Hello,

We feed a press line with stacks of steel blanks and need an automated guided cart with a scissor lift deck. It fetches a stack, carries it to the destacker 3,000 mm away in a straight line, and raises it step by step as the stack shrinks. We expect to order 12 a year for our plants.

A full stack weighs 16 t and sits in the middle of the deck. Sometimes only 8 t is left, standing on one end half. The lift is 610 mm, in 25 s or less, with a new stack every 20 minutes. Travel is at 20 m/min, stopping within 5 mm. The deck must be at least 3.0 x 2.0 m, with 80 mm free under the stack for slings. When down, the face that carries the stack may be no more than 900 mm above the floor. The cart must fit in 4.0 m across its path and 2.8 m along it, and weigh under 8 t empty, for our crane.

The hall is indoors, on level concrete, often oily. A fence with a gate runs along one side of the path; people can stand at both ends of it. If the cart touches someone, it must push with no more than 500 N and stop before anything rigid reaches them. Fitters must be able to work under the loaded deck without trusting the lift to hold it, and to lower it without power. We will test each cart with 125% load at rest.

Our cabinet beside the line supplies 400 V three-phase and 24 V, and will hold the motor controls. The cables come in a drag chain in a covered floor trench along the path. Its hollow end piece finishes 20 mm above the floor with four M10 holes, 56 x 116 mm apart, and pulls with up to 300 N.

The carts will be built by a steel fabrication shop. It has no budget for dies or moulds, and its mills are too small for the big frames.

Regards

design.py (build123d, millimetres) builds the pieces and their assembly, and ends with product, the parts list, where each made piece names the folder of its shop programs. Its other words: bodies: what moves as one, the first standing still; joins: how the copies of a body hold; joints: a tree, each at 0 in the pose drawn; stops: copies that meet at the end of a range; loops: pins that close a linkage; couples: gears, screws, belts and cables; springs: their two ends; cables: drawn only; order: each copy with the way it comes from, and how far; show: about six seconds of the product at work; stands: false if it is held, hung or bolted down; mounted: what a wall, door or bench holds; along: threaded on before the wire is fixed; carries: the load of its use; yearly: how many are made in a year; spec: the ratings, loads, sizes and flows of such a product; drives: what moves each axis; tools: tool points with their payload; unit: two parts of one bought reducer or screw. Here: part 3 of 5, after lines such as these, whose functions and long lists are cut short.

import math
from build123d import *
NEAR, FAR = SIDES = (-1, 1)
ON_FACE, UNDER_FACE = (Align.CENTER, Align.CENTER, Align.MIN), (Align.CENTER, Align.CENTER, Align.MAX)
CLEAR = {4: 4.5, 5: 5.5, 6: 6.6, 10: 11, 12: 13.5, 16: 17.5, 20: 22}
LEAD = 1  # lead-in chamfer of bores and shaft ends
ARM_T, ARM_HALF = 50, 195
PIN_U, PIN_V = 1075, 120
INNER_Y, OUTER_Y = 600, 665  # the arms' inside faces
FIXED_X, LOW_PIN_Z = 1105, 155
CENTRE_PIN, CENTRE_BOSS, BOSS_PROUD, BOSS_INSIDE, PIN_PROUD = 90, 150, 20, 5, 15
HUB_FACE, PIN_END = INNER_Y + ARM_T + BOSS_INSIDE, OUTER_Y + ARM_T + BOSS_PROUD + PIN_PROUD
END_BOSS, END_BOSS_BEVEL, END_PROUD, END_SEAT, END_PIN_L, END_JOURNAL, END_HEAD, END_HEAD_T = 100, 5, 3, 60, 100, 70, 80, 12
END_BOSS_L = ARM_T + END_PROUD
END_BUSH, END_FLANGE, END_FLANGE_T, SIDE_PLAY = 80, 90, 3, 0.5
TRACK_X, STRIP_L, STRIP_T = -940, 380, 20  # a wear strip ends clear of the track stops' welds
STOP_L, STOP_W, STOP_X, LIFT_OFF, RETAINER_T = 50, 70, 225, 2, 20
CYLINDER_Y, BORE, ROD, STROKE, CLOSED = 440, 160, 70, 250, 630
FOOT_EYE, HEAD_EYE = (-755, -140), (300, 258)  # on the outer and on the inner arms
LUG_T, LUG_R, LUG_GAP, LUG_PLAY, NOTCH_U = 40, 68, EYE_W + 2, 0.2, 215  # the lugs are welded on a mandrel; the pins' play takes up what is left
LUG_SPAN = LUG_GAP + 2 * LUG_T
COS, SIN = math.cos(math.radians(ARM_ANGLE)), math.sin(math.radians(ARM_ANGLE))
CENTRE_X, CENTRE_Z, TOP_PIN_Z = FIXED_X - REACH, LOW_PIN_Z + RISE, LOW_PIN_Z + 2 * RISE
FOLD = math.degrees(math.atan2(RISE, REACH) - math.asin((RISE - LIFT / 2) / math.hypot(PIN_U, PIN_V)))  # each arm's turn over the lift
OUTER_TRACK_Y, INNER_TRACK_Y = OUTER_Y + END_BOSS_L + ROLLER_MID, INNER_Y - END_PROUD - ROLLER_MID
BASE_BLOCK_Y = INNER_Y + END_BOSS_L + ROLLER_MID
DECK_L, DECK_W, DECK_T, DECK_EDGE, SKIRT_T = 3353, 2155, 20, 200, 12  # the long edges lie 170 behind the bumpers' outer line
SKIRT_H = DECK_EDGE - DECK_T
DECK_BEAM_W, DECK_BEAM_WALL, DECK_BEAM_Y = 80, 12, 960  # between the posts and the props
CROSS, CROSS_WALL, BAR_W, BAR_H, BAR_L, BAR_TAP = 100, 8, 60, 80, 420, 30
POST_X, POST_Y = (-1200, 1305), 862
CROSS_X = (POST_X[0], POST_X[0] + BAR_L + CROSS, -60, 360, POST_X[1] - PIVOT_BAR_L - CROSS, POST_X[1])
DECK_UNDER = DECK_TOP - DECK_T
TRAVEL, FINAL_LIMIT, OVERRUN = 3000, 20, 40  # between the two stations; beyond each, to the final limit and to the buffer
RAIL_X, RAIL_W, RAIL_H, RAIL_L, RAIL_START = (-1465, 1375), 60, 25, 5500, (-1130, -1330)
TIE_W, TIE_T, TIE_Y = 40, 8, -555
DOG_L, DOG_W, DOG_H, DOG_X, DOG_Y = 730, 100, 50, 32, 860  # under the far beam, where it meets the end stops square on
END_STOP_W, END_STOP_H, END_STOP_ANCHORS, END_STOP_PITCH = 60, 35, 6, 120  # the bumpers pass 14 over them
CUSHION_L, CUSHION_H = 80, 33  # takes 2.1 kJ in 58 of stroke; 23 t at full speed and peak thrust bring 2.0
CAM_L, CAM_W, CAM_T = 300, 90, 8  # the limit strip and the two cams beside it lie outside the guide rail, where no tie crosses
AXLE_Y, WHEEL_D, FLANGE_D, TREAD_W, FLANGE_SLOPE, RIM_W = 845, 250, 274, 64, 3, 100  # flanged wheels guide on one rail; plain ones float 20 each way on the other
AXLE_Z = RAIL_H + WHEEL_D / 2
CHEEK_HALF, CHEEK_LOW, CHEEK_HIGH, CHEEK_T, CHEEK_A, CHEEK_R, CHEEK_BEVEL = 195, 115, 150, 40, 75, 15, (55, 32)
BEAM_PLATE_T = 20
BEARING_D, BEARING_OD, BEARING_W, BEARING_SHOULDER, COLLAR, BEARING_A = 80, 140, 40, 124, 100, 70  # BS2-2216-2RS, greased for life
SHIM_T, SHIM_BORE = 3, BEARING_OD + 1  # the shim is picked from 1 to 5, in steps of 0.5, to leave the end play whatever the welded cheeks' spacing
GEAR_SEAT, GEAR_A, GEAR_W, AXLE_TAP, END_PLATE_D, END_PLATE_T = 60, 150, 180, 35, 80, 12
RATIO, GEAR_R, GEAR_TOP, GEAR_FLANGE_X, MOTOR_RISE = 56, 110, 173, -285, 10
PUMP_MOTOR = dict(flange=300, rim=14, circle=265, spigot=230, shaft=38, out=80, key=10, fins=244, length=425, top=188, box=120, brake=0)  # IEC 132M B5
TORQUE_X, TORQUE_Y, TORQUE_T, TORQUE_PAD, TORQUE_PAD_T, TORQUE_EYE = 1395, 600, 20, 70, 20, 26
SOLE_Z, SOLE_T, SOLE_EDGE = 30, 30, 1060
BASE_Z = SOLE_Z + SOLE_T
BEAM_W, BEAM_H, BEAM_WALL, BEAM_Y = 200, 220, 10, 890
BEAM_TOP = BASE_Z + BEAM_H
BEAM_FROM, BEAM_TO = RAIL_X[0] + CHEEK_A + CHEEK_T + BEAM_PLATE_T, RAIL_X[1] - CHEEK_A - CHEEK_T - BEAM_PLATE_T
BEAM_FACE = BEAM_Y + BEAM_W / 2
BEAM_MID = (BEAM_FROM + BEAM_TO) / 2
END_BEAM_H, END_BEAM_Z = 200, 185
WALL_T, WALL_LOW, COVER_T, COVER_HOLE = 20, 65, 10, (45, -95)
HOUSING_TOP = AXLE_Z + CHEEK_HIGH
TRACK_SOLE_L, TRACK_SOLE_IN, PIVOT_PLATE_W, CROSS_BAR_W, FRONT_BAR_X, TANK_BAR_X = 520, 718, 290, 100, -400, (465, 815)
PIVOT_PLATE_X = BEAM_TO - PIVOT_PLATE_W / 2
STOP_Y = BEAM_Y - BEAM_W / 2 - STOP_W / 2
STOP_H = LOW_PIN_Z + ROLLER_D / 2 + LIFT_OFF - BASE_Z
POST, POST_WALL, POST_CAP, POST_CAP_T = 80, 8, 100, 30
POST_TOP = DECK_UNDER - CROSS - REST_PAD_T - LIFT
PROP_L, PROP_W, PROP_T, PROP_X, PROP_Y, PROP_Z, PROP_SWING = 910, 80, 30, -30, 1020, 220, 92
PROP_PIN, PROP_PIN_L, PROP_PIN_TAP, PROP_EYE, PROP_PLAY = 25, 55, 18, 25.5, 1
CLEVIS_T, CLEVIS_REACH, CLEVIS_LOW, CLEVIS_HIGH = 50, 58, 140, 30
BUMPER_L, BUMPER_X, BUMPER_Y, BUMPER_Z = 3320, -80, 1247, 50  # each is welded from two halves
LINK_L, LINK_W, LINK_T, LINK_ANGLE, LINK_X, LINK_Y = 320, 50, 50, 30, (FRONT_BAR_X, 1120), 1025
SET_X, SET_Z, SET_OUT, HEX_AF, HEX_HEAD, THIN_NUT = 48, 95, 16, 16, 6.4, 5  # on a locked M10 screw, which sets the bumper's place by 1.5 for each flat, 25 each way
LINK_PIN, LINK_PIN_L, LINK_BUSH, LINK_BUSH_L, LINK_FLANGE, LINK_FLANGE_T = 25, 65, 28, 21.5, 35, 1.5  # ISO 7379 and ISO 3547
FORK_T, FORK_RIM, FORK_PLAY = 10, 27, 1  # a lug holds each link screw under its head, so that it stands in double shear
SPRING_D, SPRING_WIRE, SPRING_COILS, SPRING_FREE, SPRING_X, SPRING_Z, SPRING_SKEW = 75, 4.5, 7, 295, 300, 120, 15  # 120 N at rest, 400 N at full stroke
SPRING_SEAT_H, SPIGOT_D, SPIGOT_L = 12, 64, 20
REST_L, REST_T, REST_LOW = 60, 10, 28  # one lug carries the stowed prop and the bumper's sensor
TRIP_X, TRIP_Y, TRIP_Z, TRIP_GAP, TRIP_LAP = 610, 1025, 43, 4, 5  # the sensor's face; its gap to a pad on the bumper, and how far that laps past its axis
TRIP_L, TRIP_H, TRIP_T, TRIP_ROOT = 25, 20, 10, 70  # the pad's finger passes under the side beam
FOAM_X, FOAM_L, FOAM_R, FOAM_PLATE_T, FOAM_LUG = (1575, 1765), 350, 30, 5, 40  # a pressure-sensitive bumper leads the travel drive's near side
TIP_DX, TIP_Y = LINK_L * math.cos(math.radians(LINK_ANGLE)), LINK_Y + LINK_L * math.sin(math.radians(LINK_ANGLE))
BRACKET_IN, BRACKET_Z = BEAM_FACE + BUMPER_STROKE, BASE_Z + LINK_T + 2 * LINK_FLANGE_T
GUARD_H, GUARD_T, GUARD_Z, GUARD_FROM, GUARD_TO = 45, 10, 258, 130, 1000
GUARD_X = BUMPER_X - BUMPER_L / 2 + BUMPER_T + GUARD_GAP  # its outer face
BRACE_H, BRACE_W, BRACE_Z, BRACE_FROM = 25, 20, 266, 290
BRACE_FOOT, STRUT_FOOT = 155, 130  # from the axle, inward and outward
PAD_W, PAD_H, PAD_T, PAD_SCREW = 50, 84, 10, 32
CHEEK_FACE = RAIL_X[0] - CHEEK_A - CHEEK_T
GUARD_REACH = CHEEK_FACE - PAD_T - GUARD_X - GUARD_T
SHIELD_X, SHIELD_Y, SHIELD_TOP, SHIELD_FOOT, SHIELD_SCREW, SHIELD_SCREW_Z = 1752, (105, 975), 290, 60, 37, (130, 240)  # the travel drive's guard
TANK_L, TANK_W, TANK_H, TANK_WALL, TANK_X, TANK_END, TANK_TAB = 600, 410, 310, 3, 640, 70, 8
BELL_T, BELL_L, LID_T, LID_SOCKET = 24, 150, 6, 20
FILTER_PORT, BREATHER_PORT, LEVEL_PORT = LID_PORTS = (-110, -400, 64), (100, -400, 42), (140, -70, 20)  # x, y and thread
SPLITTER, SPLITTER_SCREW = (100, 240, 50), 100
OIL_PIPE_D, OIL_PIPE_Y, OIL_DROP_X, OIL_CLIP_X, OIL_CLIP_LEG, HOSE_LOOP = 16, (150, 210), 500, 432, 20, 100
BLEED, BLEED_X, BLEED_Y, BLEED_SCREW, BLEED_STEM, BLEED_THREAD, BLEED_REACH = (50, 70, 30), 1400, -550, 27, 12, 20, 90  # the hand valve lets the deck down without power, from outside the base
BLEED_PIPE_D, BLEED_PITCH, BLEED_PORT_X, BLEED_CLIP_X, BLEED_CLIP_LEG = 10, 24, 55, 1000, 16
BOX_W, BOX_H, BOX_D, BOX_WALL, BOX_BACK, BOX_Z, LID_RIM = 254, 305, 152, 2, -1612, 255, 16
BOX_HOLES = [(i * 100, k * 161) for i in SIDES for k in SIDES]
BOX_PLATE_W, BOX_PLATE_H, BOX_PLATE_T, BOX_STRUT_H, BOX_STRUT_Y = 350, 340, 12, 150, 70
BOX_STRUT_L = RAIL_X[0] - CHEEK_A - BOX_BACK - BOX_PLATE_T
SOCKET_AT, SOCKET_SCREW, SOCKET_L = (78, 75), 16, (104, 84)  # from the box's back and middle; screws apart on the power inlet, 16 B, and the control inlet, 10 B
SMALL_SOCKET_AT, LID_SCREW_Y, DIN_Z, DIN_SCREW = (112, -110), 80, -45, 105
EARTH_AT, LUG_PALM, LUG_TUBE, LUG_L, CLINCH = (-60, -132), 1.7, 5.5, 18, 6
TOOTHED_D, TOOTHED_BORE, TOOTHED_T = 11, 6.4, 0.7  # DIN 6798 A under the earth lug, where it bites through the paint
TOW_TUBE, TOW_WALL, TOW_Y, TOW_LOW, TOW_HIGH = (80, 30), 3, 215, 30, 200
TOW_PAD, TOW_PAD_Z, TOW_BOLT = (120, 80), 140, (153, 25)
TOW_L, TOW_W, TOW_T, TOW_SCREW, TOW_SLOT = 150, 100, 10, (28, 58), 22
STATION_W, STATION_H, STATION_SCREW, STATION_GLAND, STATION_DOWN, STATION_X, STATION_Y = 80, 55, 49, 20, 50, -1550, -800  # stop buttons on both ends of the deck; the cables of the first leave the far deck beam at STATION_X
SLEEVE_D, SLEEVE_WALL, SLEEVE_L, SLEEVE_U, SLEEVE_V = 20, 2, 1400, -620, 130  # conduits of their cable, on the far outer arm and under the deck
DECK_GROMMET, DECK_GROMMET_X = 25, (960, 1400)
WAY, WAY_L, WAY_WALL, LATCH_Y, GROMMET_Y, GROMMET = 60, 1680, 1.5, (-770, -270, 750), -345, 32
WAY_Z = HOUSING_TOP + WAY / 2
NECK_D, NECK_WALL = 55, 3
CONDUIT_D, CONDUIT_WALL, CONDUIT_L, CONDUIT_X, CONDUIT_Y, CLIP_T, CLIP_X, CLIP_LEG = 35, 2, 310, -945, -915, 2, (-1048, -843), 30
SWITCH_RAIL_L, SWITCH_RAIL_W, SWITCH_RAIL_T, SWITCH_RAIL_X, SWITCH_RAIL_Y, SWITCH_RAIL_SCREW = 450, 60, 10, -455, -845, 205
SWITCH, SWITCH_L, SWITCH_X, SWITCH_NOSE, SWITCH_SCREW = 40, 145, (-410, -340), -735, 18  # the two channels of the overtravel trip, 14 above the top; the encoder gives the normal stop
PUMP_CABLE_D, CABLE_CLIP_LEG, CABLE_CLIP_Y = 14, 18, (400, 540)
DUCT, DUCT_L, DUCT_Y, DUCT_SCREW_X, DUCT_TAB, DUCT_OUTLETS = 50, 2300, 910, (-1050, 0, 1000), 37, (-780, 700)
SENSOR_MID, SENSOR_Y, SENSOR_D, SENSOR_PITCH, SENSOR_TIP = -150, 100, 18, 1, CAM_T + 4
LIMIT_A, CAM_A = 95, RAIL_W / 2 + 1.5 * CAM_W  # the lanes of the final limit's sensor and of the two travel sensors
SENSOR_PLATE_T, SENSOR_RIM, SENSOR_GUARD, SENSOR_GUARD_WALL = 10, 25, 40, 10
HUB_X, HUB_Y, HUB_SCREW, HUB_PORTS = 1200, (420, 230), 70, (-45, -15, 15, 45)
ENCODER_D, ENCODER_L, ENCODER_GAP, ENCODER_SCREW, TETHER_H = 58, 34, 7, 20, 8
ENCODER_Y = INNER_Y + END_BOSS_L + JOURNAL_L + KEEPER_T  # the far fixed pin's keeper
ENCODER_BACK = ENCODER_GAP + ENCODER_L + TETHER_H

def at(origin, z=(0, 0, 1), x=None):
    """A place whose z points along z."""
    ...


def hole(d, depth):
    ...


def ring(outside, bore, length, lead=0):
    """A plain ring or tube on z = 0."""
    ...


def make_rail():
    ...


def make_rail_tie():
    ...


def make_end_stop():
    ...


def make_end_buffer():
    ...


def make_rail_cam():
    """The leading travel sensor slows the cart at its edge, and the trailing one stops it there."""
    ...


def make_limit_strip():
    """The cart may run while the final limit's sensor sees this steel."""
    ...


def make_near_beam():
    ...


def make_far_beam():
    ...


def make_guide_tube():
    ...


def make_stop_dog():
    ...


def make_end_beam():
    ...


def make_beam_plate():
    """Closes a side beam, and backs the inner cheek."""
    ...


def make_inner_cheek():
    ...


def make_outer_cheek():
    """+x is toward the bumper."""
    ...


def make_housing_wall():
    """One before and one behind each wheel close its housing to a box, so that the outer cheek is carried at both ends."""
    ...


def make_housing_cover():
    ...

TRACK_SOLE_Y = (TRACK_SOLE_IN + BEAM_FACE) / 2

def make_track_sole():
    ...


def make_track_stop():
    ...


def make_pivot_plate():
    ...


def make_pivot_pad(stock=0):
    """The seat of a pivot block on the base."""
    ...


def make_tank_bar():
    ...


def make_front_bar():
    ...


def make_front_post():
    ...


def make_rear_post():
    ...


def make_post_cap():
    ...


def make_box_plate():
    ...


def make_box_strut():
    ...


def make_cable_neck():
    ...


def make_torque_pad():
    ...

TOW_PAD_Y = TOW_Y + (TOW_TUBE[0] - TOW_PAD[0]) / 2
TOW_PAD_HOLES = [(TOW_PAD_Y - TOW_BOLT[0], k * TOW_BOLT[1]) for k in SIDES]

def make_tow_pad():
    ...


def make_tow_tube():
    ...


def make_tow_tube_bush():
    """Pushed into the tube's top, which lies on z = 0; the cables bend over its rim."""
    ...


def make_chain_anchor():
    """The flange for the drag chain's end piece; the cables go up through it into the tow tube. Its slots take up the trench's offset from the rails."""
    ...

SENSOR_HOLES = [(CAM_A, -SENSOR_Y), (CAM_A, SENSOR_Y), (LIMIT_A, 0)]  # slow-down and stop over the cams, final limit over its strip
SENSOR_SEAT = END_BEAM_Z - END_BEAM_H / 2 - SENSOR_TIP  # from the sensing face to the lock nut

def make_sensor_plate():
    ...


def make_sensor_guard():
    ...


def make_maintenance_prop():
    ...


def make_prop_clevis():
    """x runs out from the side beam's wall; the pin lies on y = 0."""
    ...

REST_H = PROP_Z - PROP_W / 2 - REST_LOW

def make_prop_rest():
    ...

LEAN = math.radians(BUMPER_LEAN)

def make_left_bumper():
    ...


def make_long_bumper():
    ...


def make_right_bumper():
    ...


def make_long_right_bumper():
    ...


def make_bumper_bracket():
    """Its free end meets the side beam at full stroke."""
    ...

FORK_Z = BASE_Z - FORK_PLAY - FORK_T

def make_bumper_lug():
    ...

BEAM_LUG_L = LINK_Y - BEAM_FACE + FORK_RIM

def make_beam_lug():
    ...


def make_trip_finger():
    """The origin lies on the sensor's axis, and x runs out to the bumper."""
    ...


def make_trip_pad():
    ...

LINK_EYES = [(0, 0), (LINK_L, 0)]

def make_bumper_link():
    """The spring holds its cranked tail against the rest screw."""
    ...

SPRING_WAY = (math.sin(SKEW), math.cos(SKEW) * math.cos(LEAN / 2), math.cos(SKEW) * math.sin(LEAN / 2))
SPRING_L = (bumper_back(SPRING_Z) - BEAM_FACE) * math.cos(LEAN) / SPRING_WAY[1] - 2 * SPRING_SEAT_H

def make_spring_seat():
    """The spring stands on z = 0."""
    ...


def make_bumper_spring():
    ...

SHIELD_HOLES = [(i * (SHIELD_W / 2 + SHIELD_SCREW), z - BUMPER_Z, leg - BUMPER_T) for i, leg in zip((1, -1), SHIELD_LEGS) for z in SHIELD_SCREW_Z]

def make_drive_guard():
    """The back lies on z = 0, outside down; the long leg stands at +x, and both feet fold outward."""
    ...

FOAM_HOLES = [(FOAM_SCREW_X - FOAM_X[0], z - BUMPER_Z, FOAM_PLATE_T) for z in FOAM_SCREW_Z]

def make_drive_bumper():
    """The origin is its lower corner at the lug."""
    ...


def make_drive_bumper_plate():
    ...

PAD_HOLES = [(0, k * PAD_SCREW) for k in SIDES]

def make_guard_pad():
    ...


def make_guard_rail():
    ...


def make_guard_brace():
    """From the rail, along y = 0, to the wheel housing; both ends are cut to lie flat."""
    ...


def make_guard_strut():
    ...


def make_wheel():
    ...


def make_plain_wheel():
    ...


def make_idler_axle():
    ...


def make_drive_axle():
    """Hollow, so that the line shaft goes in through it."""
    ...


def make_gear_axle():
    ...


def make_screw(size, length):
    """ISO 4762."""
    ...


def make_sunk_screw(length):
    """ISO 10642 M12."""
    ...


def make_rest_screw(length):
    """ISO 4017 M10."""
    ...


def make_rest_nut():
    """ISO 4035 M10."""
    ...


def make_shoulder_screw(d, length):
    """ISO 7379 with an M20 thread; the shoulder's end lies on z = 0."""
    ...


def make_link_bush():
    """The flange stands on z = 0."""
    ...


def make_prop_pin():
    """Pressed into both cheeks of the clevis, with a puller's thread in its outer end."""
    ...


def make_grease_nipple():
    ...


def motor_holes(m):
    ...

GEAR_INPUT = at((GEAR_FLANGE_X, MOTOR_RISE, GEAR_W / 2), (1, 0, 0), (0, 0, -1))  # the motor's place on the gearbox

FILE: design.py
def make_tank_lid():
    with BuildPart() as lid:
        Box(TANK_W, TANK_L, LID_T, align=(Align.CENTER, Align.MAX, Align.MIN))
        with Locations((0, -TANK_L / 2, LID_T)):
            with GridLocations(TANK_W - 24, TANK_L / 4 - 6, 2, 5):
                Cylinder(6, 5, align=ON_FACE)  # lid screws
        for x, y, d in LID_PORTS:
            with Locations((x, y, LID_T)):
                Cylinder(d / 2 + 6, LID_SOCKET, align=UNDER_FACE)
                hole(d, LID_SOCKET)
    return lid.part


def make_bell_housing():
    """In the motor's coordinates."""
    m = PUMP_MOTOR
    with BuildPart() as bell:
        Cylinder(m["flange"] / 2, BELL_T, align=ON_FACE)
        with Locations((0, 0, BELL_T)):
            Cone(m["spigot"] / 2 + 4, 70, BELL_L - BELL_T, align=ON_FACE)
        Cylinder(m["spigot"] / 2, 5, align=ON_FACE, mode=Mode.SUBTRACT)
        Cone(m["spigot"] / 2 - 2, 60, BELL_L - 12, align=ON_FACE, mode=Mode.SUBTRACT)
        Hole(82.55 / 2)  # SAE A pilot
        with Locations(motor_holes(m)):
            Hole(12 / 2)
    return bell.part


def make_pump_coupling():
    m = PUMP_MOTOR
    with BuildPart() as coupling:
        with Locations((0, 0, 30)):
            Cylinder(40, 100, align=ON_FACE)
        Cylinder(m["shaft"] / 2, m["out"], align=ON_FACE, mode=Mode.SUBTRACT)
        Box(m["key"], m["shaft"] / 2 + 3, m["out"], align=(Align.CENTER, Align.MIN, Align.MIN), mode=Mode.SUBTRACT)
        with Locations((0, 0, 95)):
            Cylinder(8, 35, align=ON_FACE, mode=Mode.SUBTRACT)
    return coupling.part


def make_gear_pump():
    """With its shaft, suction strainer and pressure pipe."""
    with BuildPart() as pump:
        with Locations((0, 0, BELL_L)):
            with BuildSketch(Plane.XY.offset(BELL_L)):
                RectangleRounded(130, 100, 30)
            extrude(amount=115)
            Cylinder(82.55 / 2, 6, align=UNDER_FACE)
            Cylinder(8, BELL_L - 95, align=UNDER_FACE)
        with Locations((0, 0, BELL_L + 60)):
            Cylinder(14, 100, rotation=(90, 0, 0), align=ON_FACE)
        with Locations((-45, 0, BELL_L + 60)):
            Cylinder(10, TANK_H / 2, rotation=(-90, 0, 0), align=ON_FACE)  # up to the manifold
        with Locations((0, -105, BELL_L + 30)):
            Cylinder(35, 180, align=ON_FACE)
    return pump.part


MANIFOLD_PORTS = [at((x, 90, 35), (0, 1, 0)) for x in (-62, -28)]  # leak oil, pressure
RETURN_PORT, FILTER_INLET = at((-20, -90, 25), (0, -1, 0)), at((0, 68, 25), (0, 1, 0))
BLEED_PORTS = [at((BLEED_PORT_X + i * BLEED_PITCH / 2, -85, 25), (0, -1, 0)) for i in SIDES]  # to the hand valve, behind the check valve and the flow control; back to the tank


def make_valve_manifold():
    """Check valve, relief valve and flow control; the lowering oil leaves toward the filter."""
    with BuildPart() as manifold:
        Box(160, 130, 70, align=ON_FACE)
        with BuildSketch(Plane.XY.offset(70)):
            with Locations((-55, -25), (-10, -25), (-10, 30)):
                RegularPolygon(13.5, 6, major_radius=False)
        extrude(amount=35)
        with Locations(*MANIFOLD_PORTS, RETURN_PORT):
            Cylinder(14, 25, align=UNDER_FACE)
        with Locations(BLEED_PORTS):
            Cylinder(9, 20, align=UNDER_FACE)
    return manifold.part


HAND_PORTS = [at((-BLEED[0] / 2 - 20, i * BLEED_PITCH / 2, BLEED[2] / 2), (-1, 0, 0)) for i in SIDES]
HAND_SPINDLE = at((BLEED[0] / 2, 0, BLEED[2] / 2), (1, 0, 0))
HAND_SCREWS = [Pos(0, i * BLEED_SCREW, BLEED[2]) for i in SIDES]


def make_hand_valve():
    with BuildPart() as valve:
        Box(*BLEED, align=ON_FACE)
        with Locations(HAND_PORTS):
            Cylinder(9, 20, align=UNDER_FACE)
        with Locations(HAND_SCREWS):
            hole(CLEAR[6], BLEED[2])
        with Locations(HAND_SPINDLE):
            hole(BLEED_STEM, BLEED[0] / 2)
    return valve.part


def make_hand_valve_knob():
    with BuildPart() as knob:
        with Locations((0, 0, BLEED_REACH)):
            Cylinder(BLEED_STEM / 2, BLEED_REACH + BLEED_THREAD, align=UNDER_FACE)
            Cylinder(22, 18, align=UNDER_FACE)
            with PolarLocations(26, 6):
                hole(16, 18)
    return knob.part


def make_lowering_valve():
    with BuildPart() as valve:
        Cylinder(19, 60, align=ON_FACE)
        Cylinder(8, 72, align=ON_FACE)
        with Locations((0, 30, 35)):
            Box(28, 34, 28)  # plug
    return valve.part


def make_return_filter():
    with BuildPart() as head:
        Cylinder(48, 45, align=ON_FACE)
        Cylinder(36, 80, align=ON_FACE)
        fillet(head.edges().sort_by(Axis.Z)[-1], 10)
        Cylinder(FILTER_PORT[2] / 2, 180, align=UNDER_FACE)  # element
        with Locations(FILTER_INLET):
            Cylinder(14, 30, align=UNDER_FACE)
    return head.part


def make_tank_breather():
    with BuildPart() as breather:
        Cylinder(26, 25, align=ON_FACE)
        with Locations((0, 0, 25)):
            Cylinder(40, 35, align=ON_FACE)
        fillet(breather.edges().sort_by(Axis.Z)[-1], 8)
        Cylinder(BREATHER_PORT[2] / 2, LID_SOCKET, align=UNDER_FACE)
    return breather.part


def make_level_switch():
    with BuildPart() as switch:
        Cylinder(25, 12, align=ON_FACE)
        Box(28, 28, 48, align=ON_FACE)
        Cylinder(LEVEL_PORT[2] / 2, LID_SOCKET, align=UNDER_FACE)
        Cylinder(4, 200, align=UNDER_FACE)
        with Locations((0, 0, -170)):
            Cylinder(8, 30)  # float
    return switch.part


SPLITTER_INLETS = [at((SPLITTER[0] / 2 + 20, i * 30, CLIP_T + OIL_PIPE_D / 2), (1, 0, 0)) for i in SIDES]
SPLITTER_OUTLETS = [Pos(i * 32, s * 45, SPLITTER[2] + 20) for s in SIDES for i in (s, -s)]


def make_oil_splitter():
    """Divides the pressure and the leak line between the two cylinders."""
    with BuildPart() as block:
        Box(*SPLITTER, align=ON_FACE)
        with Locations([(0, i * SPLITTER_SCREW, SPLITTER[2]) for i in SIDES]):
            hole(CLEAR[12], SPLITTER[2])
        with Locations(SPLITTER_INLETS + SPLITTER_OUTLETS):
            Cylinder(10, 20, align=UNDER_FACE)
    return block.part


# ---------------------------------------------------------------- electrics

BOX_SIDES = [at((s * BOX_W / 2, SOCKET_AT[1], SOCKET_AT[0]), (s, 0, 0), (0, 0, -s)) for s in SIDES]  # the box's +x is the cart's near side
BUS_SOCKET = at((BOX_W / 2, SMALL_SOCKET_AT[1], SMALL_SOCKET_AT[0]), (1, 0, 0), (0, 0, -1))
SOCKET_SCREWS = [side * Pos(i * SOCKET_SCREW, k * length / 2) for side, length in zip(BOX_SIDES, SOCKET_L) for i in SIDES for k in SIDES]
LID_SCREWS = [at((i * LID_SCREW_Y, k * BOX_H / 2, BOX_D - LID_RIM / 2 - 1), (0, k, 0)) for k in SIDES for i in SIDES]
BOX_NUTS = LID_SCREWS + SOCKET_SCREWS
DIN_BOSS = 8


def make_junction_box():
    """The back lies on z = 0, y is up."""
    with BuildPart() as box:
        with BuildSketch():
            RectangleRounded(BOX_W, BOX_H, 5)
        extrude(amount=BOX_D - BOX_WALL)
        offset(amount=-BOX_WALL, openings=box.faces().sort_by(Axis.Z)[-1])
        with BuildSketch():
            RectangleRounded(BOX_W - 12, BOX_PLATE_H, 12)
        extrude(amount=BOX_WALL)  # mounting flanges
        with Locations([(i * DIN_SCREW, DIN_Z, DIN_BOSS) for i in SIDES]):
            Cylinder(6, DIN_BOSS, align=UNDER_FACE)
            hole(4, DIN_BOSS)
        with Locations([(x, y, BOX_WALL) for x, y in (*BOX_HOLES, EARTH_AT)]):
            hole(CLEAR[6], BOX_WALL)
        with Locations((0, WAY_Z - BOX_Z, BOX_WALL)):
            hole(NECK_D - 2 * NECK_WALL, BOX_WALL)
        for side, length in zip(BOX_SIDES, SOCKET_L):
            with Locations(side):
                Box(24, length - 16, BOX_WALL, align=UNDER_FACE, mode=Mode.SUBTRACT)
        with Locations(BUS_SOCKET):
            hole(22.5, BOX_WALL)
        with Locations(BOX_NUTS):
            Cylinder(4, CLINCH, align=UNDER_FACE)  # clinch nuts
            hole(4, CLINCH)
    return box.part


def make_box_lid():
    with BuildPart() as lid:
        with BuildSketch(Plane.XY.offset(BOX_D)):
            RectangleRounded(BOX_W + 2 * BOX_WALL, BOX_H + 2 * BOX_WALL, 5 + BOX_WALL)
        extrude(amount=-LID_RIM)
        offset(amount=-BOX_WALL, openings=lid.faces().sort_by(Axis.Z)[0])
        with Locations(LID_SCREWS):
            Cylinder(CLEAR[4] / 2, BOX_WALL, align=ON_FACE, mode=Mode.SUBTRACT)
    return lid.part


def make_inlet(length, contacts, d):
    """Bulkhead housing with its insert and locking lever; length is that between its screws, contacts are across and along."""
    with BuildPart() as socket:
        with BuildSketch():
            RectangleRounded(43, length + 11, 5)
        extrude(amount=4)
        with BuildSketch():
            RectangleRounded(36, length - 12, 5)
        extrude(amount=28)
        Box(23, length - 17, 14, align=UNDER_FACE)
        with Locations((0, 0, 28)):
            Box(28, length - 22, 10, align=UNDER_FACE, mode=Mode.SUBTRACT)
            with GridLocations(24 / contacts[0], (length - 30) / contacts[1], *contacts):
                hole(d, 20)
        with Locations((12, 0, 20)):
            Box(34, length - 8, 8)
            Box(26, length - 14, 8, mode=Mode.SUBTRACT)
        with Locations((0, 0, 4)):
            with GridLocations(2 * SOCKET_SCREW, length, 2, 2):
                hole(CLEAR[4], 4)
    return socket.part


def panel_nut():
    with BuildPart() as nut:
        with BuildSketch():
            RegularPolygon(14, 6, major_radius=False)
            Circle(11, mode=Mode.SUBTRACT)
        extrude(amount=5)
    return nut.part


def make_bus_socket():
    with BuildPart() as socket:
        add(panel_nut())
        Cylinder(11, 22, align=ON_FACE)
        Cylinder(11, 16, align=UNDER_FACE)
        with Locations((0, 0, 22)):
            hole(17, 12)
    return socket.part


def make_stop_box():
    """The back lies on z = 0; its gland stands through the skirt or the button plate."""
    with BuildPart() as box:
        with BuildSketch():
            RectangleRounded(STATION_W, STATION_W, 6)
        extrude(amount=STATION_H)
        fillet(box.edges().group_by(Axis.Z)[-1], 3)
        with BuildSketch():
            SlotCenterToCenter(2 * STATION_SCREW, 16)
        extrude(amount=3)
        with Locations((0, 0, 3)):
            Box(STATION_W - 6, STATION_W - 6, STATION_H - 6, align=ON_FACE, mode=Mode.SUBTRACT)
            with GridLocations(2 * STATION_SCREW, 1, 2, 1):
                hole(CLEAR[6], 3)
        Cylinder(STATION_GLAND / 2, SKIRT_T + 10, align=UNDER_FACE)
        with Locations((0, 0, STATION_H)):
            hole(22, 3)
    return box.part


def make_stop_button():
    with BuildPart() as button:
        Cylinder(15, 14, align=ON_FACE)
        Cylinder(11, 45, align=UNDER_FACE)
        with Locations((0, 0, 14)):
            Cylinder(20, 16, align=ON_FACE)
        fillet(button.edges().sort_by(Axis.Z)[-1], 7)
    return button.part


def make_deck_grommet():
    with BuildPart() as grommet:
        Cylinder(DECK_GROMMET / 2 + 4, 3, align=ON_FACE)
        Cylinder(DECK_GROMMET / 2, DECK_BEAM_WALL + 2, align=UNDER_FACE)
        Hole(8)
    return grommet.part


def make_toothed_washer():
    with BuildPart() as washer:
        with BuildSketch():
            Circle(TOOTHED_D / 2)
            Circle(TOOTHED_BORE / 2, mode=Mode.SUBTRACT)
            with PolarLocations(TOOTHED_D / 2, 12):
                Rectangle(2, 0.4, mode=Mode.SUBTRACT)
        extrude(amount=TOOTHED_T)
    return washer.part


def make_earth_lug():
    """The wire leaves along +x."""
    with BuildPart() as lug:
        with BuildSketch():
            SlotCenterPoint((3.5, 0), (0, 0), 10)
            Circle(3.2, mode=Mode.SUBTRACT)
        extrude(amount=LUG_PALM)
        with Locations(at((LUG_L, 0, LUG_TUBE / 2), (1, 0, 0))):
            Cylinder(LUG_TUBE / 2, 10, align=UNDER_FACE)
    return lug.part


def make_din_rail():
    """Top-hat rail 35 x 7.5."""
    with BuildPart() as rail:
        with BuildSketch(Plane.YZ):
            half = [(13.5, 0), (13.5, 6.5), (17.5, 6.5), (17.5, 7.5), (12.5, 7.5), (12.5, 1)]
            Polygon(*half, *[(-y, z) for y, z in reversed(half)], align=None)
        extrude(amount=DIN_SCREW + 10, both=True)
        with Locations([(i * DIN_SCREW, 0, 1) for i in SIDES]):
            hole(CLEAR[4], 1)
    return rail.part


def din_module(width, height, depth, ways):
    """A module whose foot hooks behind the rail's flanges, with a row of terminals along both edges."""
    with BuildPart() as module:
        with Locations((0, 0, 4)):
            Box(width, height, depth, align=ON_FACE)
            Box(width, 33.6, 3.5, align=ON_FACE, mode=Mode.SUBTRACT)
        with Locations((0, 0, 6.5)):
            Box(width, 35, 1, align=ON_FACE, mode=Mode.SUBTRACT)
        with Locations((0, 0, 4 + depth)):
            with GridLocations(width / ways, height - 14, ways, 2):
                hole(4, 6)
    return module.part


def make_terminal_row():
    return din_module(74, 56, 44, 12)


def make_io_module():
    return din_module(60, 110, 80, 10)


def make_brake_relay():
    return din_module(22, 80, 72, 3)


def make_safety_module():
    return din_module(22, 100, 100, 4)


WAY_FEET = [(COVER_HOLE[0], s * (AXLE_Y + COVER_HOLE[1])) for s in SIDES]


def make_wireway_trough():
    with BuildPart() as trough:
        Box(WAY, WAY_L, WAY - WAY_WALL, align=ON_FACE)
        with Locations((0, 0, WAY_WALL)):
            Box(WAY - 2 * WAY_WALL, WAY_L, WAY, align=ON_FACE, mode=Mode.SUBTRACT)
        with Locations(WAY_FEET):
            Box(2 * COVER_HOLE[0] - WAY, 30, 3, align=ON_FACE)
            Hole(CLEAR[6] / 2)
        with Locations(at((-WAY / 2, 0, WAY / 2), (-1, 0, 0))):
            hole(NECK_D - 2 * NECK_WALL, WAY_WALL)
        with Locations(at((-WAY / 2, GROMMET_Y, WAY / 2 - 4), (-1, 0, 0))):
            hole(GROMMET - 6, WAY_WALL)
    return trough.part


def make_wireway_cover():
    with BuildPart() as cover:
        with Locations((0, 0, WAY)):
            Box(WAY + 2 * WAY_WALL, WAY_L, 14, align=UNDER_FACE)
        with Locations((0, 0, WAY - WAY_WALL)):
            Box(WAY, WAY_L, 14, align=UNDER_FACE, mode=Mode.SUBTRACT)
        with Locations(at((-WAY / 2, 0, WAY / 2), (-1, 0, 0))):
            Cylinder(NECK_D / 2 + 1, WAY_WALL, align=ON_FACE, mode=Mode.SUBTRACT)
    return cover.part


def make_wireway_latch():
    with BuildPart() as latch:
        Box(22, 30, WAY_WALL, align=(Align.CENTER, Align.MAX, Align.MIN))
        with Locations((0, -10, WAY_WALL)):
            Box(18, 44, 5, align=ON_FACE)
            Box(8, 26, 5, align=ON_FACE, mode=Mode.SUBTRACT)
    return latch.part


def make_wireway_grommet():
    with BuildPart() as grommet:
        Cylinder(GROMMET / 2, 5, align=ON_FACE)
        Cylinder(GROMMET / 2 - 3, WAY_WALL + 2, align=UNDER_FACE)
    return grommet.part


def make_wireway_end():
    """Edge guard round the opening."""
    with BuildPart() as end:
        with BuildSketch():
            RectangleRounded(WAY, WAY, 4)
            RectangleRounded(WAY - 8, WAY - 8, 4, mode=Mode.SUBTRACT)
        extrude(amount=14)
    return end.part


def make_cable_duct():
    """It stands on z = 0; tabs and outlets are toward -y."""
    with BuildPart() as duct:
        with Locations((0, 0, DUCT / 2)):
            Box(DUCT_L, DUCT, DUCT)
            Box(DUCT_L, DUCT - 2, DUCT - 2, mode=Mode.SUBTRACT)
        with Locations([(x, -DUCT / 2, DUCT / 2) for x in DUCT_OUTLETS]):
            Box(100, 4, DUCT - 2, mode=Mode.SUBTRACT)
        with Locations([(x, -DUCT_TAB, 2) for x in DUCT_SCREW_X]):
            Box(30, 2 * DUCT_TAB - DUCT, 2, align=UNDER_FACE)
            hole(CLEAR[6], 2)
    return duct.part


def make_clip(d, leg):
    """The band lies round Z, its leg toward +x on the face below."""
    r = d / 2 + CLIP_T
    with BuildPart() as clip:
        with BuildSketch():
            Circle(r)
            with Locations((0, -r)):
                Rectangle(leg + 8, 2 * CLIP_T, align=Align.MIN)
            Circle(d / 2, mode=Mode.SUBTRACT)
        extrude(amount=7.5, both=True)
        with Locations(at((leg, 2 * CLIP_T - r, 0), (0, 1, 0))):
            hole(CLEAR[6], 2 * CLIP_T)
    return clip.part


def make_conduit_bush():
    """Pushed over the conduit's end, which lies on z = 0."""
    with BuildPart() as end:
        with Locations((0, 0, -18)):
            add(ring(CONDUIT_D + 3.5, CONDUIT_D - 10, 22, LEAD / 2))
        hole(CONDUIT_D - 0.8, 18)
    return end.part


def make_stop_conduit_bush():
    """Pushed into the conduit's end, which lies on z = 0."""
    with BuildPart() as end:
        Cylinder(SLEEVE_D / 2 - 0.5, 3, align=ON_FACE)
        Cylinder(SLEEVE_D / 2 - SLEEVE_WALL + 0.2, 10, align=UNDER_FACE)
        Hole(10 / 2)
    return end.part


def make_limit_switch():
    """Inductive switch in a limit-switch housing; its head, at y = 0, looks down."""
    middle = SWITCH_RAIL_Y - SWITCH_NOSE
    with BuildPart() as switch:
        Box(SWITCH, SWITCH_L, SWITCH, align=(Align.CENTER, Align.MAX, Align.MIN))
        chamfer(switch.edges().group_by(Axis.Z)[-1], 4)
        with Locations((0, -SWITCH, SWITCH)):
            Box(SWITCH, 2, 6, mode=Mode.SUBTRACT)  # the head's joint
        with Locations(at((0, -SWITCH_L, SWITCH / 2), (0, -1, 0))):
            Cylinder(8, 22, align=ON_FACE)  # M12 plug
        with Locations([(0, middle + k * SWITCH_SCREW, SWITCH) for k in SIDES]):
            hole(CLEAR[5], SWITCH)
            hole(10, 8)
    return switch.part


def make_travel_sensor():
    with BuildPart() as sensor:
        Cylinder(SENSOR_D / 2, SENSOR_SEAT + 15, align=ON_FACE)
        with BuildSketch(Plane.XY.offset(SENSOR_SEAT)):
            RegularPolygon(12, 6, major_radius=False)
        extrude(amount=4)
        Cylinder(7, SENSOR_SEAT + 45, align=ON_FACE)  # M12 plug
    return sensor.part


def make_sensor_hub():
    with BuildPart() as hub:
        Box(32, 2 * HUB_SCREW + 20, 10, align=ON_FACE)
        Box(32, 2 * HUB_SCREW - 16, 22, align=ON_FACE)
        with Locations([(0, y, 0) for y in HUB_PORTS]):
            Cylinder(7, 45, align=ON_FACE)
        with Locations([(0, i * HUB_SCREW, 10) for i in SIDES]):
            hole(CLEAR[6], 10)
    return hub.part


def make_encoder_case():
    """z = 0 is the face of the pin's keeper."""
    with BuildPart() as case:
        with Locations((0, 0, ENCODER_GAP)):
            Cylinder(ENCODER_D / 2, ENCODER_L, align=ON_FACE)
            Cylinder(5.05, 20, align=ON_FACE, mode=Mode.SUBTRACT)
        with Locations((0, 0, ENCODER_GAP + 20)):
            Cylinder(15, 3, align=ON_FACE, mode=Mode.SUBTRACT)
        with Locations(at((ENCODER_D / 2 - 3, 0, ENCODER_GAP + 15), (1, 0, 0))):
            Cylinder(7, 18, align=ON_FACE)  # M12 plug
        with Locations([(0, i * ENCODER_SCREW, ENCODER_GAP + ENCODER_L) for i in SIDES]):
            Cylinder(3, 2, align=ON_FACE)
        with Locations((0, 0, ENCODER_GAP + ENCODER_L + 2)):
            add(ring(ENCODER_D - 4, ENCODER_D / 2, 0.5))  # spring coupling, which lets the case follow the pin's play
        with Locations([(i * ENCODER_SCREW, 0, ENCODER_BACK) for i in SIDES]):
            Cylinder(4.5, TETHER_H - 2, align=UNDER_FACE)
            hole(4, TETHER_H - 2)
    return case.part


def make_encoder_shaft():
    with BuildPart() as shaft:
        Cylinder(5, 10, align=UNDER_FACE)
        with BuildSketch():
            RegularPolygon(8.5, 6, major_radius=False)
        extrude(amount=ENCODER_GAP - 1)
        Cylinder(5, ENCODER_GAP + 21, align=ON_FACE)
        with Locations((0, 0, ENCODER_GAP + 20.1)):
            Cylinder(14, 2.8, align=ON_FACE)  # code disc
    return shaft.part


# ---------------------------------------------------------------- places

UP, DOWN = (0, 0, 1), (0, 0, -1)
OUTER = at((CENTRE_X, 0, CENTRE_Z), (0, -1, 0), (COS, 0, SIN))  # u and v of the outer arms, whose feet roll at -x
INNER = at((CENTRE_X, 0, CENTRE_Z), (0, 1, 0), (-COS, 0, SIN))  # of the inner arms, whose feet are pinned at +x


def point(place, x=0, y=0, z=0):
    return tuple((place * Pos(x, y, z)).position)


def way(place, x=0, y=0, z=0):
    return tuple(Vector(point(place, x, y, z)) - place.position)


def spot(frame, u, v, y=0):
    return tuple(Vector(point(frame, u, v)) + Vector(0, y, 0))


def beside(frame, y, thickness):
    """A plate that is drawn in u and v, with its middle at y."""
    return Pos(0, y, 0) * frame * Pos(0, 0, -thickness / 2)


def upright(origin, facing):
    """z faces that way on the level, y is up."""
    return at(origin, facing, (-facing[1], facing[0], 0))


STATIONS = [upright((x, s * AXLE_Y, AXLE_Z), (e, 0, 0)) for x, e in zip(RAIL_X, SIDES) for s in SIDES]  # wheels 2 and 4 are driven
INNER_CHEEKS, OUTER_BOXES = ([p * Pos(0, 0, a) for p in STATIONS] for a in (-CHEEK_A - CHEEK_T, CHEEK_A))
OUTER_CHEEKS = [upright((x + e * (CHEEK_A + CHEEK_T / 2), s * AXLE_Y, AXLE_Z), (s, 0, 0)) * Pos(0, 0, -CHEEK_T / 2) for x, e in zip(RAIL_X, SIDES) for s in SIDES]
SHIMS = [p * Pos(0, 0, CHEEK_A + CHEEK_T) for p in STATIONS]
CAPS = [p * Pos(0, 0, SHIM_T) for p in SHIMS]
BEARINGS = [p * Pos(0, 0, a) for a in (-BEARING_A - BEARING_W, BEARING_A) for p in STATIONS]
GEARBOX = STATIONS[3] * Pos(0, 0, GEAR_A)
MOTOR = GEARBOX * GEAR_INPUT
TORQUE_Z = AXLE_Z + GEAR_TOP
TANK = Pos(TANK_X, TANK_END, BASE_Z)
TANK_TOP = TANK * Pos(0, 0, TANK_H + LID_T)
PUMP = upright((TANK_X, TANK_END + BELL_T, BASE_Z + TANK_H / 2), (0, -1, 0))
MANIFOLD = TANK_TOP * Pos(-90, -150, 0)
SPLITTER_AT = Pos(FRONT_BAR_X, 0, BASE_Z)
HAND_VALVE = Pos(BLEED_X, BLEED_Y, END_BEAM_Z + END_BEAM_H / 2)
VALVE, LEVEL, FILTER = MANIFOLD * Pos(50, 20, 70), TANK_TOP * Pos(*LEVEL_PORT[:2]), TANK_TOP * Pos(*FILTER_PORT[:2])

# End pins 1 and 2 carry the base rollers, 3 and 4 the deck rollers, 5 and 6 the base pivots, 7 and 8 the deck pivots
PIN_ROWS = [(OUTER, -1, OUTER_Y + ARM_T, 1), (INNER, 1, INNER_Y, -1), (INNER, -1, INNER_Y + ARM_T, 1), (OUTER, 1, OUTER_Y + ARM_T, 1)]
END_PINS = [at(spot(frame, end * PIN_U, end * PIN_V, s * (y + out * END_PROUD)), (0, s * out, 0), UP) for frame, end, y, out in PIN_ROWS for s in SIDES]
ROLLERS = [p * Pos(0, 0, SIDE_PLAY + END_FLANGE_T) for p in END_PINS]
PIN_HEADS = [p * Pos(0, 0, -END_BOSS_L - END_HEAD_T) * Rot(180, 0, 0) for p in END_PINS]
BLOCKS = [upright(point(p), way(p, z=1)) * Rot(0, 0, turn) for p, turn in zip(ROLLERS[4:], (0, 0, 180, 180))]
INNER_U, INNER_V, OUTER_V = way(INNER, x=1), way(INNER, y=1), way(OUTER, y=1)
CENTRE_BOSSES = [at((CENTRE_X, s * (OUTER_Y - BOSS_INSIDE), CENTRE_Z), (0, s, 0)) for s in SIDES]
CENTRE_PINS = [at((CENTRE_X, s * PIN_END, CENTRE_Z), (0, s, 0), INNER_V) for s in SIDES]
HUBS = [at((CENTRE_X, s * HUB_FACE, CENTRE_Z), (0, -s, 0), INNER_V) for s in SIDES]

FEET, HEADS = ([spot(frame, *eye, s * CYLINDER_Y) for s in SIDES] for frame, eye in ((OUTER, FOOT_EYE), (INNER, HEAD_EYE)))
PUSH = tuple((Vector(HEADS[0]) - Vector(FEET[0])).normalized())
BARRELS, RODS = ([at(p, PUSH, (-s * PUSH[2], 0, s * PUSH[0])) for s, p in zip(SIDES, eyes)] for eyes in (FEET, HEADS))  # the ports face each other
SPANS = [Vector(point(INNER * Rot(0, 0, -2 * FOLD * k / 20), *HEAD_EYE)) - Vector(point(OUTER, *FOOT_EYE)) for k in range(21)]  # pin to pin, seen from the outer arms, as they fold
USED_STROKE = SPANS[0].length - SPANS[-1].length
BARREL_SWING = math.ceil(max(span.get_angle(SPANS[0]) for span in SPANS) * 100) / 100
LUG_Y = [s * (CYLINDER_Y + i * (LUG_GAP + LUG_T) / 2) for s in SIDES for i in SIDES]
CYLINDER_PINS = [at(spot(frame, *eye, s * (CYLINDER_Y - LUG_SPAN / 2)), (0, -s, 0), way(frame, x=-s)) for frame, eye in ((OUTER, FOOT_EYE), (INNER, HEAD_EYE)) for s in SIDES]

STRIPS = [at((TRACK_X, s * OUTER_TRACK_Y, BASE_Z)) for s in SIDES] + [at((TRACK_X, s * INNER_TRACK_Y, DECK_UNDER - BAR_H), DOWN) for s in SIDES]
RETAINERS = [at((TRACK_X, s * STOP_Y, BASE_Z + STOP_H)) for s in SIDES]
SLOT_PLATES = [upright((TRACK_X, s * (INNER_TRACK_Y - BAR_W / 2), TOP_PIN_Z), (0, -s, 0)) for s in SIDES]
BUMPERS = [at((BUMPER_X, s * BUMPER_Y, BUMPER_Z), (0, -s * math.cos(LEAN), -math.sin(LEAN)), (s, 0, 0)) for s in SIDES]
BRACKETS = [at((x - TIP_DX, s * BRACKET_IN, BRACKET_Z), UP, (0, s, 0)) for s in SIDES for x in LINK_X]
LINKS = [at((x, s * LINK_Y, BASE_Z + LINK_FLANGE_T), UP, (-TIP_DX, s * (TIP_Y - LINK_Y), 0)) for s in SIDES for x in LINK_X]
TURNED_OVER = at((0, 0, LINK_T), DOWN)  # the near links
SET_SCREWS = [at((x + SET_X, s * BEAM_FACE, SET_Z), (0, s, 0)) for s in SIDES for x in LINK_X]
LINK_BUSHES = [p * at((x, 0, z), side) for p in LINKS for x, _ in LINK_EYES for z, side in ((0, DOWN), (LINK_T, UP))]
LINK_SCREWS = [p * end for p in LINKS for end in (Pos(0, 0, -LINK_FLANGE_T), at((LINK_L, 0, LINK_T + LINK_FLANGE_T), DOWN))]  # into the base from above, into the bracket from below


def slanted(origin, along, face):
    """The place of a spring seat whose sawn end lies at the origin, on a face that looks this way."""
    along, face = Vector(along), Vector(face)
    return at(Vector(origin) + along * SPRING_SEAT_H, tuple(along), tuple(face - along * face.dot(along)))


SPRING_WAYS = [Vector(SPRING_WAY[0], s * SPRING_WAY[1], SPRING_WAY[2]) for s in SIDES]
BEAM_SEATS = [slanted((SPRING_X, s * BEAM_FACE, SPRING_Z), along, (0, s, 0)) for s, along in zip(SIDES, SPRING_WAYS)]
BUMPER_SEATS = [slanted(point(seat, z=SPRING_L + SPRING_SEAT_H), -along, way(bumper, z=1)) for seat, along, bumper in zip(BEAM_SEATS, SPRING_WAYS, BUMPERS)]
TRIP_PADS, TRIP_FINGERS = ([upright((TRIP_X - TRIP_GAP - k * TRIP_T, s * TRIP_Y, TRIP_Z), (s, 0, 0)) * Pos(0, 0, -TRIP_T / 2) for s in SIDES] for k in (0.5, 1.5))
RAIL_SENSORS = [Pos(RAIL_X[1] + x, SENSOR_MID + y, SENSOR_TIP) for x, y in SENSOR_HOLES]
SAFETY_SENSORS = [at((TRIP_X, s * TRIP_Y, TRIP_Z), (1, 0, 0)) for s in SIDES] + RAIL_SENSORS[2:]
CLEVISES = [upright((PROP_X - s * CLEVIS_T / 2, s * BEAM_FACE, PROP_Z), (s, 0, 0)) for s in SIDES]
PADS = [upright((CHEEK_FACE, s * y, GUARD_Z), (-1, 0, 0)) for y in (AXLE_Y - BRACE_FOOT, AXLE_Y + STRUT_FOOT) for s in SIDES]
SHIELD = upright((SHIELD_X, sum(SHIELD_Y) / 2, BUMPER_Z), (-1, 0, 0))

FOAM = upright((FOAM_X[0], SHIELD_Y[0], BUMPER_Z), (0, -1, 0))
SIDE_SKIRTS = [upright((i * DECK_L / 4, s * (DECK_W - SKIRT_T) / 2, DECK_UNDER), (0, -i, 0)) * Pos(0, 0, -SKIRT_T / 2) for s in SIDES for i in SIDES]
END_SKIRTS = [upright((i * (DECK_L / 2 - SKIRT_T), 0, DECK_UNDER), (i, 0, 0)) for i in SIDES]
STOP_BOXES = [END_SKIRTS[0] * Pos(STATION_Y, -SKIRT_H / 2, SKIRT_T - STATION_H), END_SKIRTS[1] * Pos(STATION_Y, -STATION_DOWN, SKIRT_T)]
DECK_BEAMS = [Pos(0, s * DECK_BEAM_Y, DECK_UNDER - SKIRT_H / 2) for s in SIDES]
STOP_CONDUITS = [at(spot(OUTER, SLEEVE_U, SLEEVE_V, OUTER_Y + ARM_T + SLEEVE_D / 2), way(OUTER, x=1)), at((CROSS_X[-1] + (CROSS + SLEEVE_D) / 2, SLEEVE_L / 2, DECK_UNDER - STATION_DOWN), (0, -1, 0))]
BOX = upright((BOX_BACK, 0, BOX_Z), (-1, 0, 0))
TOW_ARM = upright((BOX_BACK, TOW_PAD_Y, TOW_PAD_Z), (-1, 0, 0))
TOW_X = BOX_BACK - TOW_T - TOW_TUBE[1] / 2
DIN = BOX * Pos(0, DIN_Z, DIN_BOSS)
WIREWAY = Pos(RAIL_X[0], 0, HOUSING_TOP)
WAY_LATCHES = [upright((RAIL_X[0] - WAY / 2, y, HOUSING_TOP + WAY - 16), (-1, 0, 0)) for y in LATCH_Y]
WAY_ENDS = [upright((RAIL_X[0], s * WAY_L / 2, WAY_Z), (0, s, 0)) for s in SIDES]
CONDUIT_Z = BEAM_TOP + CLIP_T + CONDUIT_D / 2
PUMP_CABLE_X, PUMP_CABLE_Z = TANK_BAR_X[1] - CABLE_CLIP_LEG, BASE_Z + CLIP_T + PUMP_CABLE_D / 2
SWITCH_Z = BEAM_TOP + SWITCH_RAIL_T
ENCODER = at((FIXED_X, ENCODER_Y, LOW_PIN_Z), (0, 1, 0))
OIL_PIPE_Z, BLEED_PIPE_Z = (BASE_Z + CLIP_T + d / 2 for d in (OIL_PIPE_D, BLEED_PIPE_D))
RUN_ENDS = [(0, NEAR), (TRAVEL, FAR)]
DOG_FACES = [(y + DOG_Y + s * (DOG_W / 2 + OVERRUN), s) for y, s in RUN_ENDS]  # where it meets the buffers
ALONG_Y = (0, 1, 0)

if __name__ == "__main__":
    screw_4, screw_6, screw_10, screw_12, screw_16, screw_20 = (make_screw(*size) for size in ((4, 8), (6, 20), (10, 30), (12, 35), (16, 45), (20, 80)))
    short_6, long_4, nipple, strip_screw = make_screw(6, 12), make_screw(4, 10), make_grease_nipple(), make_sunk_screw(40)
    short_10, sensor = make_screw(10, 16), make_travel_sensor()

    def copies(piece, places):
        return [place * piece for place in places]

    assembly = Compound(children=[
        *copies(make_rail(), [at((x, y + RAIL_L / 2, 0), UP, ALONG_Y) for x, y in zip(RAIL_X, RAIL_START)]),  # Rail
        *copies(make_rail_tie(), [Pos(sum(RAIL_X) / 2, y, 0) for y in (TIE_Y, *[y + s * (CUSHION_L + END_STOP_W + TIE_W / 2) for y, s in DOG_FACES])]),  # Rail tie
        *copies(make_end_stop(), [Pos(DOG_X, y + s * (CUSHION_L + END_STOP_W / 2), 0) for y, s in DOG_FACES]),  # End stop
        *copies(make_end_buffer(), [Pos(DOG_X, y + s * CUSHION_L / 2, END_STOP_H - CUSHION_H) for y, s in DOG_FACES]),  # End buffer
        at((RAIL_X[1] + (RAIL_W + CAM_W) / 2, SENSOR_MID + TRAVEL / 2, 0), UP, ALONG_Y) * make_limit_strip(),  # Limit strip-1
        *copies(make_rail_cam(), [at((RAIL_X[1] + CAM_A, y + SENSOR_MID + s * (CAM_L / 2 - SENSOR_Y), 0), UP, ALONG_Y) for y, s in RUN_ENDS]),  # Rail cam

        Pos(BEAM_MID, -BEAM_Y, BASE_Z + BEAM_H / 2) * make_near_beam(),  # Near beam-1
        Pos(BEAM_MID, BEAM_Y, BASE_Z + BEAM_H / 2) * make_far_beam(),  # Far beam-1
        *copies(make_end_beam(), [at((x, 0, END_BEAM_Z), UP, ALONG_Y) for x in RAIL_X]),  # End beam
        *copies(make_beam_plate(), [p * Pos(0, 0, -BEAM_PLATE_T) for p in INNER_CHEEKS]),  # Beam plate
        at((BEAM_FROM - BEAM_PLATE_T + 2, AXLE_Y, AXLE_Z), (1, 0, 0)) * make_guide_tube(),  # Guide tube-1
        Pos(DOG_X, DOG_Y, BASE_Z - DOG_H) * make_stop_dog(),  # Stop dog-1
        *copies(make_inner_cheek(), INNER_CHEEKS),  # Inner cheek
        *copies(make_outer_cheek(), OUTER_CHEEKS),  # Outer cheek
        *copies(make_housing_wall(), [at((x, s * (AXLE_Y + y), (WALL_LOW + HOUSING_TOP - COVER_T) / 2), (0, s, 0), UP) for y in (-CHEEK_HALF, CHEEK_HALF - WALL_T) for x in RAIL_X for s in SIDES]),  # Housing wall
        *copies(make_housing_cover(), [at((x, s * AXLE_Y, HOUSING_TOP - COVER_T), UP, (s, 0, 0)) for x in RAIL_X for s in SIDES]),  # Housing cover
        *copies(make_track_sole(), [at((TRACK_X, s * TRACK_SOLE_Y, SOLE_Z), UP, (s, 0, 0)) for s in SIDES]),  # Track sole
        *copies(make_track_stop(), [Pos(TRACK_X + i * STOP_X, s * STOP_Y, BASE_Z) for s in SIDES for i in SIDES]),  # Track stop
        Pos(PIVOT_PLATE_X, 0, SOLE_Z) * make_pivot_plate(),  # Pivot plate-1
        *copies(make_pivot_pad(), [Pos(FIXED_X, s * BASE_BLOCK_Y, BASE_Z) for s in SIDES]),  # Pivot pad
        *copies(make_tank_bar(), [Pos(x, 0, SOLE_Z) for x in TANK_BAR_X]),  # Tank bar
        Pos(FRONT_BAR_X, 0, SOLE_Z) * make_front_bar(),  # Front bar-1
        *copies(make_front_post(), [at((POST_X[0], s * POST_Y, (BEAM_TOP + POST_TOP - POST_CAP_T) / 2), (-1, 0, 0), UP) for s in SIDES]),  # Front post
        *copies(make_rear_post(), [at((POST_X[1], s * POST_Y, (HOUSING_TOP + POST_TOP - POST_CAP_T) / 2), (-1, 0, 0), UP) for s in SIDES]),  # Rear post
        *copies(make_post_cap(), [Pos(x, s * POST_Y, POST_TOP - POST_CAP_T) for x in POST_X for s in SIDES]),  # Post cap
        BOX * Pos(0, 0, -BOX_PLATE_T) * make_box_plate(),  # Box plate-1
        *copies(make_box_strut(), [at((BOX_BACK + BOX_PLATE_T + BOX_STRUT_L / 2, s * BOX_STRUT_Y, END_BEAM_Z), (0, s, 0), UP) for s in SIDES]),  # Box strut
        at((BOX_BACK, 0, WAY_Z), (1, 0, 0)) * make_cable_neck(),  # Cable neck-1
        Pos(TORQUE_X, TORQUE_Y, END_BEAM_Z + END_BEAM_H / 2) * make_torque_pad(),  # Torque pad-1
        TOW_ARM * make_tow_pad(),  # Tow pad-1
        at((TOW_X, TOW_Y, (TOW_LOW + TOW_HIGH) / 2), (-1, 0, 0), UP) * make_tow_tube(),  # Tow tube-1
        at((TOW_X, TOW_Y, TOW_HIGH), UP, (0, 1, 0)) * make_tow_tube_bush(),  # Tow tube bush-1
        Pos(TOW_X, TOW_Y, TOW_LOW - TOW_T) * make_chain_anchor(),  # Chain anchor-1
        *copies(make_screw(10, 20), [TOW_ARM * Pos(x, y, TOW_T) for x, y in TOW_PAD_HOLES]),  # Tow screw
        Pos(RAIL_X[1], SENSOR_MID, SENSOR_TIP + SENSOR_SEAT - SENSOR_PLATE_T) * make_sensor_plate(),  # Sensor plate-1
        *copies(make_sensor_guard(), RAIL_SENSORS),  # Sensor guard
        *copies(make_prop_clevis(), CLEVISES),  # Prop clevis
        *copies(make_prop_rest(), [upright((TRIP_X + SENSOR_SEAT - REST_T / 2, s * (BEAM_FACE + REST_L / 2), REST_LOW + REST_H / 2), (s, 0, 0)) * Pos(0, 0, -REST_T / 2) for s in SIDES]),  # Prop rest
        *copies(make_prop_pin(), [p * at((CLEVIS_REACH - PROP_PIN_L, 0, CLEVIS_T / 2), (1, 0, 0)) for p in CLEVISES]),  # Prop pin
        *copies(make_maintenance_prop(), [upright((PROP_X, s * PROP_Y + PROP_T / 2, PROP_Z), (0, -1, 0)) for s in SIDES]),  # Maintenance prop

        BUMPERS[0] * make_left_bumper(),  # Left bumper-1
        BUMPERS[1] * make_long_bumper(),  # Long bumper-1
        BUMPERS[1] * make_right_bumper(),  # Right bumper-1
        BUMPERS[0] * make_long_right_bumper(),  # Long right bumper-1
        *copies(make_bumper_bracket(), BRACKETS),  # Bumper bracket
        *copies(make_bumper_lug(), [at((x - TIP_DX, s * (TIP_Y - FORK_RIM), FORK_Z), UP, (0, s, 0)) for s in SIDES for x in LINK_X]),  # Bumper lug
        *copies(make_beam_lug(), [at((x, s * (BEAM_FACE + BEAM_LUG_L / 2), BRACKET_Z + FORK_PLAY), UP, (0, s, 0)) for s in SIDES for x in LINK_X]),  # Beam lug
        *copies(make_trip_finger(), TRIP_FINGERS),  # Trip finger
        *copies(make_trip_pad(), [p * Pos(TRIP_LAP - TRIP_L / 2, 0, 0) for p in TRIP_PADS]),  # Trip pad
        *copies(make_bumper_link(), [p * TURNED_OVER for p in LINKS[:2]] + LINKS[2:]),  # Bumper link
        *copies(make_rest_screw(25), [p * Pos(0, 0, SET_OUT - HEX_HEAD) for p in SET_SCREWS]),  # Rest screw
        *copies(make_rest_nut(), SET_SCREWS),  # Rest nut
        *copies(make_link_bush(), LINK_BUSHES),  # Link bush
        *copies(make_shoulder_screw(LINK_PIN, LINK_PIN_L), LINK_SCREWS),  # Link screw
        *copies(make_spring_seat(), BEAM_SEATS + BUMPER_SEATS),  # Spring seat
        *copies(make_bumper_spring(), BEAM_SEATS),  # Bumper spring
        SHIELD * make_drive_guard(),  # Drive guard-1
        *copies(short_10, [SHIELD * at(p, DOWN) for p in SHIELD_HOLES]),  # Drive guard screw
        FOAM * make_drive_bumper_plate(),  # Drive bumper plate-1
        FOAM * Pos(0, 0, FOAM_PLATE_T) * make_drive_bumper(),  # Drive bumper-1
        *copies(short_6, [FOAM * Pos(*p) for p in FOAM_HOLES]),  # Drive bumper screw
        *copies(make_guard_pad(), PADS),  # Guard pad
        *copies(screw_10, [p * Pos(x, y, PAD_T) for p in PADS for x, y in PAD_HOLES]),  # Pad screw
        *copies(make_guard_rail(), [upright((GUARD_X, s * (GUARD_FROM + GUARD_TO) / 2, GUARD_Z), (1, 0, 0)) for s in SIDES]),  # Guard rail
        *copies(make_guard_brace(), [at((GUARD_X + GUARD_T, s * BRACE_FROM, BRACE_Z + s * BRACE_H / 2), (0, 0, -s), (0, s, 0)) for s in SIDES]),  # Guard brace
        *copies(make_guard_strut(), [Pos(CHEEK_FACE - PAD_T - GUARD_REACH / 2, s * (AXLE_Y + STRUT_FOOT), BRACE_Z - BRACE_H / 2) for s in SIDES]),  # Guard strut

        *copies(make_plain_wheel(), STATIONS[:2]),  # Plain wheel
        *copies(make_wheel(), STATIONS[2:]),  # Wheel
        *copies(make_idler_axle(), STATIONS[::2]),  # Idler axle
        STATIONS[1] * make_drive_axle(),  # Drive axle-1
        STATIONS[3] * make_gear_axle(),  # Gear axle-1
